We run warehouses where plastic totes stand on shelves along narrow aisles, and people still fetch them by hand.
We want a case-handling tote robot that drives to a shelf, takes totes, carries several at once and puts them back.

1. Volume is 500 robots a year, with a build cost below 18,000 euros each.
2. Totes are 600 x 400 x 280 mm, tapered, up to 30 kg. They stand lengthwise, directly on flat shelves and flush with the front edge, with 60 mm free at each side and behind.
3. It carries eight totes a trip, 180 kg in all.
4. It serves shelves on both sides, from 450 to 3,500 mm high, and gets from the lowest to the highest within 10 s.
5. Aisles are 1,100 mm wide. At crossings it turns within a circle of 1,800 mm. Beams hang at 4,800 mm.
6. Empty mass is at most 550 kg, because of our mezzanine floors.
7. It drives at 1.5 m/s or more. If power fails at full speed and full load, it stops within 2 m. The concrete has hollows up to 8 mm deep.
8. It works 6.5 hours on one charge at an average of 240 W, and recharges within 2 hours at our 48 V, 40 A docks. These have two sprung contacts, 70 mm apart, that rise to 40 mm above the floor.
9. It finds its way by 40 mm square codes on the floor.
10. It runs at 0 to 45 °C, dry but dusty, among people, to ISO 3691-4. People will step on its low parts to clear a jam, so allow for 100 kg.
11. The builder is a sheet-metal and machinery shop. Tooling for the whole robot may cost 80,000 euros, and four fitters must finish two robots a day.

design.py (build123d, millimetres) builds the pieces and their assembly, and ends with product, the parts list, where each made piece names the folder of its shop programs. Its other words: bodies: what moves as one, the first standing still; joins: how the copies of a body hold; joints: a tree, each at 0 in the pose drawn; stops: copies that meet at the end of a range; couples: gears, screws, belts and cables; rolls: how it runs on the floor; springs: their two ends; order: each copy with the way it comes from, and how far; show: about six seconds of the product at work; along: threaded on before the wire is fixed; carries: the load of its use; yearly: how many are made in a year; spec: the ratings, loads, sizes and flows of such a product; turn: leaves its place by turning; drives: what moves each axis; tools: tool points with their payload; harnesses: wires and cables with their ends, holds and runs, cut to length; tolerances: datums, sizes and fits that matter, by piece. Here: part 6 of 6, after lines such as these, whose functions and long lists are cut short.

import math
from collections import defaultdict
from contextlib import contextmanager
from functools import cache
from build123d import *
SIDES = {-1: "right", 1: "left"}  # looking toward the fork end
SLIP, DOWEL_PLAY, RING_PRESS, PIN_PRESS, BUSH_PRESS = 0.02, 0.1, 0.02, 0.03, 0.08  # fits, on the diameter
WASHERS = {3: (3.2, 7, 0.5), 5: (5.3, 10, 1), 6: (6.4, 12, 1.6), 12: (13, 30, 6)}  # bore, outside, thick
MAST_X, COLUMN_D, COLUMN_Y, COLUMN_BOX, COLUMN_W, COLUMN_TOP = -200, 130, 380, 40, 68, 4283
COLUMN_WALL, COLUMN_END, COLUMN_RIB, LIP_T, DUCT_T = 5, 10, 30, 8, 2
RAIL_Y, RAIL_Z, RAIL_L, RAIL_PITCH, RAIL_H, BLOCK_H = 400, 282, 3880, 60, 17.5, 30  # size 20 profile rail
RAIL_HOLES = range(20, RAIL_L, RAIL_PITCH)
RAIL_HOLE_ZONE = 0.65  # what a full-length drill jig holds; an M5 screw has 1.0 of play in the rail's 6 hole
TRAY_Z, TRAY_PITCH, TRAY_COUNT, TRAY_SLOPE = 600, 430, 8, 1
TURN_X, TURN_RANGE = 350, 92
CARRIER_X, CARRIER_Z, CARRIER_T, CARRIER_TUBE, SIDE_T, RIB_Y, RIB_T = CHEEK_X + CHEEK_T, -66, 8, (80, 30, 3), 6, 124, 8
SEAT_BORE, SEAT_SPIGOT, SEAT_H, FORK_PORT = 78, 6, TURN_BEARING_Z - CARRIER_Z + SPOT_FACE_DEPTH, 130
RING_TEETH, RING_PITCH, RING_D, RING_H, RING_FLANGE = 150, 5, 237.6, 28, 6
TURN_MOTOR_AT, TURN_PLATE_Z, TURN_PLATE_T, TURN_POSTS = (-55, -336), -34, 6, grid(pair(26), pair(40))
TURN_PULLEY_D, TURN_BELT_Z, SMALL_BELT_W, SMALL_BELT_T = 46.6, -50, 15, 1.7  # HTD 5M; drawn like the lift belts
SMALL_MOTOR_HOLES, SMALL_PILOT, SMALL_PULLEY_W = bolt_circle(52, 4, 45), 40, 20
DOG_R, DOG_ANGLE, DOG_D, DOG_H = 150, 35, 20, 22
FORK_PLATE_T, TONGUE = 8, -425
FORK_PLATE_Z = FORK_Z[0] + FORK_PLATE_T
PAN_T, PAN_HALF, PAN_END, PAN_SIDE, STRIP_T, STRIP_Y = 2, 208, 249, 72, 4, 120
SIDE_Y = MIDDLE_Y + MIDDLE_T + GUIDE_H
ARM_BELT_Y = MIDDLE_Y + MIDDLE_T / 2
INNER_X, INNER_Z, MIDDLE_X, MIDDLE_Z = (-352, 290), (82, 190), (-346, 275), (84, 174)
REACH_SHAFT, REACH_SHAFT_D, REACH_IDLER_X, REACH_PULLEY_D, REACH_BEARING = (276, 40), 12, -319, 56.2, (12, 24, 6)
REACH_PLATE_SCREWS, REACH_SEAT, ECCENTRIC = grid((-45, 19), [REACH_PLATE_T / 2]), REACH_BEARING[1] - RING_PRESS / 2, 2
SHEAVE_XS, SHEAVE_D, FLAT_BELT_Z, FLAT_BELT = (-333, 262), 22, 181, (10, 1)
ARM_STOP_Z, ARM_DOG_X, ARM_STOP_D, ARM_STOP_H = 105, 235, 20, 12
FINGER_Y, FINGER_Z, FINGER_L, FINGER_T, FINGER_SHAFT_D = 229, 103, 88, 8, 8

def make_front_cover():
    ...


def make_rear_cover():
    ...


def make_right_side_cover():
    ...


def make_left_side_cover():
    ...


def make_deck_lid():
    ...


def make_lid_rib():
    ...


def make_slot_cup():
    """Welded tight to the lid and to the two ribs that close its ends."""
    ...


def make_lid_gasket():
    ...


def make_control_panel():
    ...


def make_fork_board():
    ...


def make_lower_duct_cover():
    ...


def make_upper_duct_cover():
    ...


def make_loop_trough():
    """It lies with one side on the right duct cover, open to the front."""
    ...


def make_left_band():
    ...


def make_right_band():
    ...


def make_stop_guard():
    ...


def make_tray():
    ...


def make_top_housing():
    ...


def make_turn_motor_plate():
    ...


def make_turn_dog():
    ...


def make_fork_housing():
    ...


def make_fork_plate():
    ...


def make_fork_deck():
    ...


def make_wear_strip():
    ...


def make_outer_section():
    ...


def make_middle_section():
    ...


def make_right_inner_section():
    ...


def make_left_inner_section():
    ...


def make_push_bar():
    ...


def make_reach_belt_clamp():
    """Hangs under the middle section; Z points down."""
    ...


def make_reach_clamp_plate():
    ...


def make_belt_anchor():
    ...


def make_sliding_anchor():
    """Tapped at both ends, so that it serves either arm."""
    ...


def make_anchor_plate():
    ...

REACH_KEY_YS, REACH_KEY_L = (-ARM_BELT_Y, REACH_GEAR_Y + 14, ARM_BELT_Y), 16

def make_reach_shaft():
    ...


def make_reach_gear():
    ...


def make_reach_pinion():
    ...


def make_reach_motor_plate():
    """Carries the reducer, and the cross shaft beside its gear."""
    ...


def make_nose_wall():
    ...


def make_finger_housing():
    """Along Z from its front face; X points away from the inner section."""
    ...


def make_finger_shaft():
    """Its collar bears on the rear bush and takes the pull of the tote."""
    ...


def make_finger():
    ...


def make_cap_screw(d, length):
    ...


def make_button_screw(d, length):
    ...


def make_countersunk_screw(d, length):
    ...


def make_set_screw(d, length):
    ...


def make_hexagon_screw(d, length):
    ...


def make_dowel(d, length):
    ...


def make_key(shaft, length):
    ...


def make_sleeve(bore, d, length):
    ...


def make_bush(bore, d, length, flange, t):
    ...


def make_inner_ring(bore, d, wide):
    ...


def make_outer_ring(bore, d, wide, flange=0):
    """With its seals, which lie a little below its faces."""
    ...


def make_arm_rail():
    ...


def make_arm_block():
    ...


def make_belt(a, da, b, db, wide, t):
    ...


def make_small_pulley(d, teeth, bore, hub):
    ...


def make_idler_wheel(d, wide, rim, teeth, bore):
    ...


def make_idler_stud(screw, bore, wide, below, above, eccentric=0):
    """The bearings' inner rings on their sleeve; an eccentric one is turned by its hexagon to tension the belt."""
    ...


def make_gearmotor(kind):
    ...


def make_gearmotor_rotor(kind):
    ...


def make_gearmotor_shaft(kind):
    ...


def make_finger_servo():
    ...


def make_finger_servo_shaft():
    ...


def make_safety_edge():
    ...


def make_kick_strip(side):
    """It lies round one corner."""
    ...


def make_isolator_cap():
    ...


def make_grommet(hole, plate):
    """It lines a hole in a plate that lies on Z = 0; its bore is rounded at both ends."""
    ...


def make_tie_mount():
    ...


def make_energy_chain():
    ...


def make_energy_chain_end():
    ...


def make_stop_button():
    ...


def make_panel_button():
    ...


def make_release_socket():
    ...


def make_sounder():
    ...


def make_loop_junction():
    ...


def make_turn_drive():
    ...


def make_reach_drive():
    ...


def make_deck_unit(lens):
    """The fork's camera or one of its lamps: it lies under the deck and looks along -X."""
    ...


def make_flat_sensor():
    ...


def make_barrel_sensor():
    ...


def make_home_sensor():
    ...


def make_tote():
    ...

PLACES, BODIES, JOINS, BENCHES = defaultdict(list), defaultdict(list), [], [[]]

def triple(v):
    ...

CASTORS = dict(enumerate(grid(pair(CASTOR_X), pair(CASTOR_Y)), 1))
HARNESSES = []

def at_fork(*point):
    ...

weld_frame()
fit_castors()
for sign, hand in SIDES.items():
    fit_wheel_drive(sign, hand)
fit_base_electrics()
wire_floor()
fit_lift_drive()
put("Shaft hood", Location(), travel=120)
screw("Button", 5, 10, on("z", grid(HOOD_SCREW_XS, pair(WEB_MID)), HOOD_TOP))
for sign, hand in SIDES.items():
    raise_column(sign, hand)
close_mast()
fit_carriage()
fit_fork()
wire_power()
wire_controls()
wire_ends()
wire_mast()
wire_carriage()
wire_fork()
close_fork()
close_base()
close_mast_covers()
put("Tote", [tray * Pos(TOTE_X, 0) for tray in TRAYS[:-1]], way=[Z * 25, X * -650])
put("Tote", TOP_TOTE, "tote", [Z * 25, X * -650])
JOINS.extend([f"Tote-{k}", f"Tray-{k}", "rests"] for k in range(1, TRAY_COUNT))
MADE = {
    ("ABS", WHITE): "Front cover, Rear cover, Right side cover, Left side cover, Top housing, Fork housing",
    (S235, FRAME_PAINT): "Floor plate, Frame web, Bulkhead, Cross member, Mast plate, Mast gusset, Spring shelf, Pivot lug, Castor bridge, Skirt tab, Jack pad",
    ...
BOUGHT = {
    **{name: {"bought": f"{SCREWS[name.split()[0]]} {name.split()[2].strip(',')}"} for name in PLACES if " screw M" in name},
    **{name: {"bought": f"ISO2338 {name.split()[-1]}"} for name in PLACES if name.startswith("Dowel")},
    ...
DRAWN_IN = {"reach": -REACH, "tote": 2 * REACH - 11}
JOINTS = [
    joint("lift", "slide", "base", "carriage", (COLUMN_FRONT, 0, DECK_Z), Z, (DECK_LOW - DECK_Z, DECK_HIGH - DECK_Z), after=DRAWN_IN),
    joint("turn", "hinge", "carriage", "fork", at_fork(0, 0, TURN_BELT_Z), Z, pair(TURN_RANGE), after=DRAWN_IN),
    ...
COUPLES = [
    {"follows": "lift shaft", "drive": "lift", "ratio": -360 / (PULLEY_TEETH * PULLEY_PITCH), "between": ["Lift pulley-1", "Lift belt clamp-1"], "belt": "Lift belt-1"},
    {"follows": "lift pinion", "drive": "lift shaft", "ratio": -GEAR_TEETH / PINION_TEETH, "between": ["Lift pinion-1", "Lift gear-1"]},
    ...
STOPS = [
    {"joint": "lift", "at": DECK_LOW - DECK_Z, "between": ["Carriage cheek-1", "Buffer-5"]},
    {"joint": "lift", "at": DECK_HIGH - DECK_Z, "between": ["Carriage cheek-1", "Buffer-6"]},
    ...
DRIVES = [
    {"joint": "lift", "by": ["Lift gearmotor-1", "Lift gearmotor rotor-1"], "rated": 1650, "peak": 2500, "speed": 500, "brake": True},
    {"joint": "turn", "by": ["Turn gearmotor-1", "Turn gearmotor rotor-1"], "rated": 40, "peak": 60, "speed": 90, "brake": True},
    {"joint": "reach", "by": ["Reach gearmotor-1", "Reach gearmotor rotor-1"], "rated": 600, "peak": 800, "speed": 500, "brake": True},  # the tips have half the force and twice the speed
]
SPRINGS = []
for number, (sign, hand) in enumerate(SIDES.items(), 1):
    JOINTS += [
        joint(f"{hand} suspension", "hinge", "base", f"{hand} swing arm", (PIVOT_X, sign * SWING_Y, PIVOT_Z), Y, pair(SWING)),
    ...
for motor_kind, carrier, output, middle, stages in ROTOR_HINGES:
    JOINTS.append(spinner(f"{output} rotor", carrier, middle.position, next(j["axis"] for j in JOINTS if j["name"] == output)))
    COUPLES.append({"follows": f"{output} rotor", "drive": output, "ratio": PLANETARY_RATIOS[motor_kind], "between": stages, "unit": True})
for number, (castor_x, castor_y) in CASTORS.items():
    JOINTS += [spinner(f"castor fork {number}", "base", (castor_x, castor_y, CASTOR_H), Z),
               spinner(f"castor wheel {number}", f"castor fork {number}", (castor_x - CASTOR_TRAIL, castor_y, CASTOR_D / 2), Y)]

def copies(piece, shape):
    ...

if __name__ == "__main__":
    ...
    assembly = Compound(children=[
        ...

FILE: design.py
        *copies("Turn stop", make_sleeve(8.4, DOG_D, DOG_H)),  # Turn stop
        *copies("Turn home sensor", make_flat_sensor()),  # Turn home sensor
        *copies("Turn drive", make_turn_drive()),  # Turn drive
        *copies("Motor spacer", make_sleeve(6.4, 12, TURN_PLATE_Z - CARRIER_Z)),  # Motor spacer
        *copies("Turn gearmotor", make_gearmotor("Turn")),  # Turn gearmotor
        *copies("Turn gearmotor rotor", make_gearmotor_rotor("Turn")),  # Turn gearmotor rotor
        *copies("Turn gearmotor shaft", make_gearmotor_shaft("Turn")),  # Turn gearmotor shaft
        *copies("Turn motor plate", make_turn_motor_plate()),  # Turn motor plate
        *copies("Turn pulley", make_small_pulley(TURN_PULLEY_D, 30, 14, SMALL_PULLEY_W / 2)),  # Turn pulley
        *copies("Turn belt", make_belt((TURN_X, 0), RING_D, TURN_MOTOR_AT, TURN_PULLEY_D, SMALL_BELT_W, SMALL_BELT_T)),  # Turn belt
        *copies("Fork plate", make_fork_plate()),  # Fork plate
        *copies("Fork plate grommet", make_grommet(FORK_PORT, FORK_PLATE_T)),  # Fork plate grommet
        *copies("Turn dog", make_turn_dog()),  # Turn dog
        *copies("Outer section", make_outer_section()),  # Outer section
        *copies("Dowel 4x16", make_dowel(4, 16)),  # Dowel 4x16
        *copies("Reach bearing outer ring", make_outer_ring(*REACH_BEARING, 1.5)),  # Reach bearing outer ring
        *copies("Reach bearing inner ring", make_inner_ring(*REACH_BEARING)),  # Reach bearing inner ring
        *copies("Arm block", make_arm_block()),  # Arm block
        *copies("Washer M3", make_sleeve(*WASHERS[3])),  # Washer M3
        *copies("Middle section", make_middle_section()),  # Middle section
        *copies("Arm rail", make_arm_rail()),  # Arm rail
        *copies("Arm stop", make_sleeve(8, ARM_STOP_D, ARM_STOP_H)),  # Arm stop
        *copies("Reach belt clamp", make_reach_belt_clamp()),  # Reach belt clamp
        *copies("Sheave stud", make_idler_stud(4, 8, 11.6, FLAT_BELT_Z - MIDDLE_Z[1], 6.2)),  # Sheave stud
        *copies("Sheave", make_idler_wheel(SHEAVE_D, 11.6, 1.2, 0, 8)),  # Sheave
        *copies("Doubling belt", make_belt((SHEAVE_XS[0], 0), SHEAVE_D, (SHEAVE_XS[1], 0), SHEAVE_D, *FLAT_BELT)),  # Doubling belt
        *copies("Right inner section", make_right_inner_section()),  # Right inner section
        *copies("Left inner section", make_left_inner_section()),  # Left inner section
        *copies("Finger housing", make_finger_housing()),  # Finger housing
        *copies("Finger bush", make_bush(FINGER_SHAFT_D + SLIP, 10 + PIN_PRESS, 6.5, 15, 1)),  # Finger bush
        *copies("Finger servo", make_finger_servo()),  # Finger servo
        *copies("Finger servo shaft", make_finger_servo_shaft()),  # Finger servo shaft
        *copies("Finger shaft", make_finger_shaft()),  # Finger shaft
        *copies("Finger", make_finger()),  # Finger
        *copies("Dowel 3x18", make_dowel(3, 18)),  # Dowel 3x18
        *copies("Belt anchor", make_belt_anchor()),  # Belt anchor
        *copies("Sliding anchor", make_sliding_anchor()),  # Sliding anchor
        *copies("Anchor plate", make_anchor_plate()),  # Anchor plate
        *copies("Reach idler stud", make_idler_stud(8, 20, SMALL_PULLEY_W, SIDE_Y - ARM_BELT_Y, 12, ECCENTRIC)),  # Reach idler stud
        *copies("Reach idler", make_idler_wheel(REACH_PULLEY_D, SMALL_PULLEY_W, 2.9, 36, 20)),  # Reach idler
        *copies("Reach motor plate", make_reach_motor_plate()),  # Reach motor plate
        *copies("Reach gearmotor", make_gearmotor("Reach")),  # Reach gearmotor
        *copies("Reach gearmotor rotor", make_gearmotor_rotor("Reach")),  # Reach gearmotor rotor
        *copies("Reach gearmotor shaft", make_gearmotor_shaft("Reach")),  # Reach gearmotor shaft
        *copies("Reach pinion", make_reach_pinion()),  # Reach pinion
        *copies("Reach shaft", make_reach_shaft()),  # Reach shaft
        *copies("Key 4x4", make_key(REACH_SHAFT_D, REACH_KEY_L)),  # Key 4x4
        *copies("Reach gear", make_reach_gear()),  # Reach gear
        *copies("Reach pulley", make_small_pulley(REACH_PULLEY_D, 36, REACH_SHAFT_D, SIDE_Y - 1.6 - ARM_BELT_Y)),  # Reach pulley
        *copies("Reach belt", make_belt(REACH_SHAFT, REACH_PULLEY_D, (REACH_IDLER_X, REACH_SHAFT[1]), REACH_PULLEY_D, SMALL_BELT_W, SMALL_BELT_T)),  # Reach belt
        *copies("Reach clamp plate", make_reach_clamp_plate()),  # Reach clamp plate
        *copies("Energy chain", make_energy_chain()),  # Energy chain
        *copies("Energy chain end", make_energy_chain_end()),  # Energy chain end
        *copies("Push bar", make_push_bar()),  # Push bar
        *copies("Nose wall", make_nose_wall()),  # Nose wall
        *copies("Fork board", make_fork_board()),  # Fork board
        *copies("Reach drive", make_reach_drive()),  # Reach drive
        *copies("Reach home sensor", make_home_sensor()),  # Reach home sensor
        *copies("Sensor nut M12", make_sleeve(12, 17, 4)),  # Sensor nut M12
        *copies("Tote sensor", make_barrel_sensor()),  # Tote sensor
        *copies("Fork camera", make_deck_unit(9)),  # Fork camera
        *copies("Fork lamp", make_deck_unit(13)),  # Fork lamp
        *copies("Tie mount", make_tie_mount()),  # Tie mount
        *copies("Deck spacer", make_sleeve(4.3, 16, -STRIP_T - PAN_T - FORK_PLATE_Z)),  # Deck spacer
        *copies("Fork deck", make_fork_deck()),  # Fork deck
        *copies("Wear strip", make_wear_strip()),  # Wear strip
        *copies("Fork housing", make_fork_housing()),  # Fork housing
        *copies("Right side cover", make_right_side_cover()),  # Right side cover
        *copies("Left side cover", make_left_side_cover()),  # Left side cover
        *copies("Front cover", make_front_cover()),  # Front cover
        *copies("Safety edge", make_safety_edge()),  # Safety edge
        *copies("Right kick strip", make_kick_strip(-1)),  # Right kick strip
        *copies("Left kick strip", make_kick_strip(1)),  # Left kick strip
        *copies("Stop button", make_stop_button()),  # Stop button
        *copies("Panel nut M22", make_sleeve(22, 28, 4)),  # Panel nut M22
        *copies("Rear cover", make_rear_cover()),  # Rear cover
        *copies("Control panel", make_control_panel()),  # Control panel
        *copies("Start button", make_panel_button()),  # Start button
        *copies("Reset button", make_panel_button()),  # Reset button
        *copies("Sounder", make_sounder()),  # Sounder
        *copies("Brake release socket", make_release_socket()),  # Brake release socket
        *copies("Isolator cap", make_isolator_cap()),  # Isolator cap
        *copies("Lid gasket", make_lid_gasket()),  # Lid gasket
        *copies("Deck lid", make_deck_lid()),  # Deck lid
        *copies("Lid rib", make_lid_rib()),  # Lid rib
        *copies("Slot cup", make_slot_cup()),  # Slot cup
        *copies("Lower duct cover", make_lower_duct_cover()),  # Lower duct cover
        *copies("Stop guard", make_stop_guard()),  # Stop guard
        *copies("Upper duct cover", make_upper_duct_cover()),  # Upper duct cover
        *copies("Right band", make_right_band()),  # Right band
        *copies("Left band", make_left_band()),  # Left band
        *copies("Loop trough", make_loop_trough()),  # Loop trough
        *copies("Loop junction", make_loop_junction()),  # Loop junction
        *copies("Top housing", make_top_housing()),  # Top housing
        *copies("Tray", make_tray()),  # Tray
        *copies("Tote", make_tote()),  # Tote
        *copies("Button screw M3x6, thread lock", make_button_screw(3, 6)),  # Button screw M3x6, thread lock
        *copies("Button screw M3x8, thread lock", make_button_screw(3, 8)),  # Button screw M3x8, thread lock
        *copies("Button screw M3x10, thread lock", make_button_screw(3, 10)),  # Button screw M3x10, thread lock
        *copies("Button screw M3x12, thread lock", make_button_screw(3, 12)),  # Button screw M3x12, thread lock
        *copies("Button screw M3x16, thread lock", make_button_screw(3, 16)),  # Button screw M3x16, thread lock
        *copies("Button screw M3x20, thread lock", make_button_screw(3, 20)),  # Button screw M3x20, thread lock
        *copies("Button screw M4x8, thread lock", make_button_screw(4, 8)),  # Button screw M4x8, thread lock
        *copies("Button screw M4x10, thread lock", make_button_screw(4, 10)),  # Button screw M4x10, thread lock
        *copies("Button screw M4x12, thread lock", make_button_screw(4, 12)),  # Button screw M4x12, thread lock
        *copies("Button screw M4x12", make_button_screw(4, 12)),  # Button screw M4x12
        *copies("Button screw M4x14, thread lock", make_button_screw(4, 14)),  # Button screw M4x14, thread lock
        *copies("Button screw M4x20, thread lock", make_button_screw(4, 20)),  # Button screw M4x20, thread lock
        *copies("Button screw M5x10, thread lock", make_button_screw(5, 10)),  # Button screw M5x10, thread lock
        *copies("Button screw M5x10", make_button_screw(5, 10)),  # Button screw M5x10
        *copies("Button screw M5x12, thread lock", make_button_screw(5, 12)),  # Button screw M5x12, thread lock
        *copies("Button screw M5x12", make_button_screw(5, 12)),  # Button screw M5x12
        *copies("Button screw M5x16, thread lock", make_button_screw(5, 16)),  # Button screw M5x16, thread lock
        *copies("Button screw M5x20, thread lock", make_button_screw(5, 20)),  # Button screw M5x20, thread lock
        *copies("Button screw M6x10, thread lock", make_button_screw(6, 10)),  # Button screw M6x10, thread lock
        *copies("Button screw M6x16, thread lock", make_button_screw(6, 16)),  # Button screw M6x16, thread lock
        *copies("Button screw M6x20, thread lock", make_button_screw(6, 20)),  # Button screw M6x20, thread lock
        *copies("Button screw M8x16, thread lock", make_button_screw(8, 16)),  # Button screw M8x16, thread lock
        *copies("Button screw M8x20, thread lock", make_button_screw(8, 20)),  # Button screw M8x20, thread lock
        *copies("Button screw M8x30, thread lock", make_button_screw(8, 30)),  # Button screw M8x30, thread lock
        *copies("Button screw M8x40, thread lock", make_button_screw(8, 40)),  # Button screw M8x40, thread lock
        *copies("Cap screw M3x12, thread lock", make_cap_screw(3, 12)),  # Cap screw M3x12, thread lock
        *copies("Cap screw M4x16, thread lock", make_cap_screw(4, 16)),  # Cap screw M4x16, thread lock
        *copies("Cap screw M4x60, thread lock", make_cap_screw(4, 60)),  # Cap screw M4x60, thread lock
        *copies("Cap screw M5x16, thread lock", make_cap_screw(5, 16)),  # Cap screw M5x16, thread lock
        *copies("Cap screw M5x20, thread lock", make_cap_screw(5, 20)),  # Cap screw M5x20, thread lock
        *copies("Cap screw M6x8, thread lock", make_cap_screw(6, 8)),  # Cap screw M6x8, thread lock
        *copies("Cap screw M6x10, thread lock", make_cap_screw(6, 10)),  # Cap screw M6x10, thread lock
        *copies("Cap screw M6x20, thread lock", make_cap_screw(6, 20)),  # Cap screw M6x20, thread lock
        *copies("Cap screw M6x25", make_cap_screw(6, 25)),  # Cap screw M6x25
        *copies("Cap screw M6x40, thread lock", make_cap_screw(6, 40)),  # Cap screw M6x40, thread lock
        *copies("Cap screw M6x45, thread lock", make_cap_screw(6, 45)),  # Cap screw M6x45, thread lock
        *copies("Cap screw M6x65, thread lock", make_cap_screw(6, 65)),  # Cap screw M6x65, thread lock
        *copies("Cap screw M8x20, thread lock", make_cap_screw(8, 20)),  # Cap screw M8x20, thread lock
        *copies("Cap screw M8x30, thread lock", make_cap_screw(8, 30)),  # Cap screw M8x30, thread lock
        *copies("Cap screw M8x40, thread lock", make_cap_screw(8, 40)),  # Cap screw M8x40, thread lock
        *copies("Cap screw M8x80, thread lock", make_cap_screw(8, 80)),  # Cap screw M8x80, thread lock
        *copies("Cap screw M10x16, thread lock", make_cap_screw(10, 16)),  # Cap screw M10x16, thread lock
        *copies("Cap screw M12x30, thread lock", make_cap_screw(12, 30)),  # Cap screw M12x30, thread lock
        *copies("Cap screw M12x40, thread lock", make_cap_screw(12, 40)),  # Cap screw M12x40, thread lock
        *copies("Countersunk screw M4x30, thread lock", make_countersunk_screw(4, 30)),  # Countersunk screw M4x30, thread lock
        *copies("Countersunk screw M5x16, thread lock", make_countersunk_screw(5, 16)),  # Countersunk screw M5x16, thread lock
        *copies("Hexagon screw M6x60, thread lock", make_hexagon_screw(6, 60)),  # Hexagon screw M6x60, thread lock
        *copies("Hexagon screw M8x40, thread lock", make_hexagon_screw(8, 40)),  # Hexagon screw M8x40, thread lock
        *copies("Set screw M3x4, thread lock", make_set_screw(3, 4)),  # Set screw M3x4, thread lock
        *copies("Set screw M5x6, thread lock", make_set_screw(5, 6)),  # Set screw M5x6, thread lock
    ])

product = {
    "name": "Warehouse case-handling tote robot",
    "yearly": 500,
    "pieces": {**{name: {"folder": name.lower().replace(" ", "_"), "material": material, "finish": finish} for (material, finish), names in MADE.items() for name in names.split(", ")}, **BOUGHT},
    "bodies": dict(BODIES),
    "joins": JOINS,
    "joints": JOINTS,
    "couples": COUPLES,
    "stops": STOPS,
    "springs": SPRINGS,
    "drives": DRIVES,
    "rolls": {"along": [1, 0, 0], "wheels": [[f"{hand} wheel", f"Tyre-{k}"] for k, hand in enumerate(SIDES.values(), 1)] + [[f"castor wheel {k}", f"Castor wheel-{k}"] for k in CASTORS]},
    "tools": [{"on": "Fork deck-1", "at": triple(at_fork(-50, 0, -STRIP_T)), "payload_kg": 30}],
    "carries": [{"on": [f"Tray-{k}"], "newtons": 300} for k in range(1, TRAY_COUNT + 1)],  # 180 kg in all; the trays are filled from the bottom, against tipping
    "tolerances": {f"{hand.title()} column": {"features": [{"at": [(COLUMN_D - COLUMN_END) / 2, sign * RAIL_Y, RAIL_Z + z], "position": RAIL_HOLE_ZONE} for z in RAIL_HOLES]} for sign, hand in SIDES.items()},
    "harnesses": HARNESSES,
    "order": BENCHES[0],
    "show": [
        {"move": {"right finger": 90, "left finger": 90}, "seconds": 0.4},
        {"move": DRAWN_IN, "seconds": 1.2},
        {"move": {"lift": -2000, "turn": 90, "roll": 600}, "seconds": 3},
        {"move": {"reach": 0, "tote": 0}, "seconds": 1.2},
        {"move": {"right finger": 0, "left finger": 0}, "seconds": 0.4},
    ],
    "spec": {"size": [1600, 1000, 4330], "grams": 480000, "volts": 48, "watts": 240, "run_hours": 6.5, "celsius": [0, 45]},
}
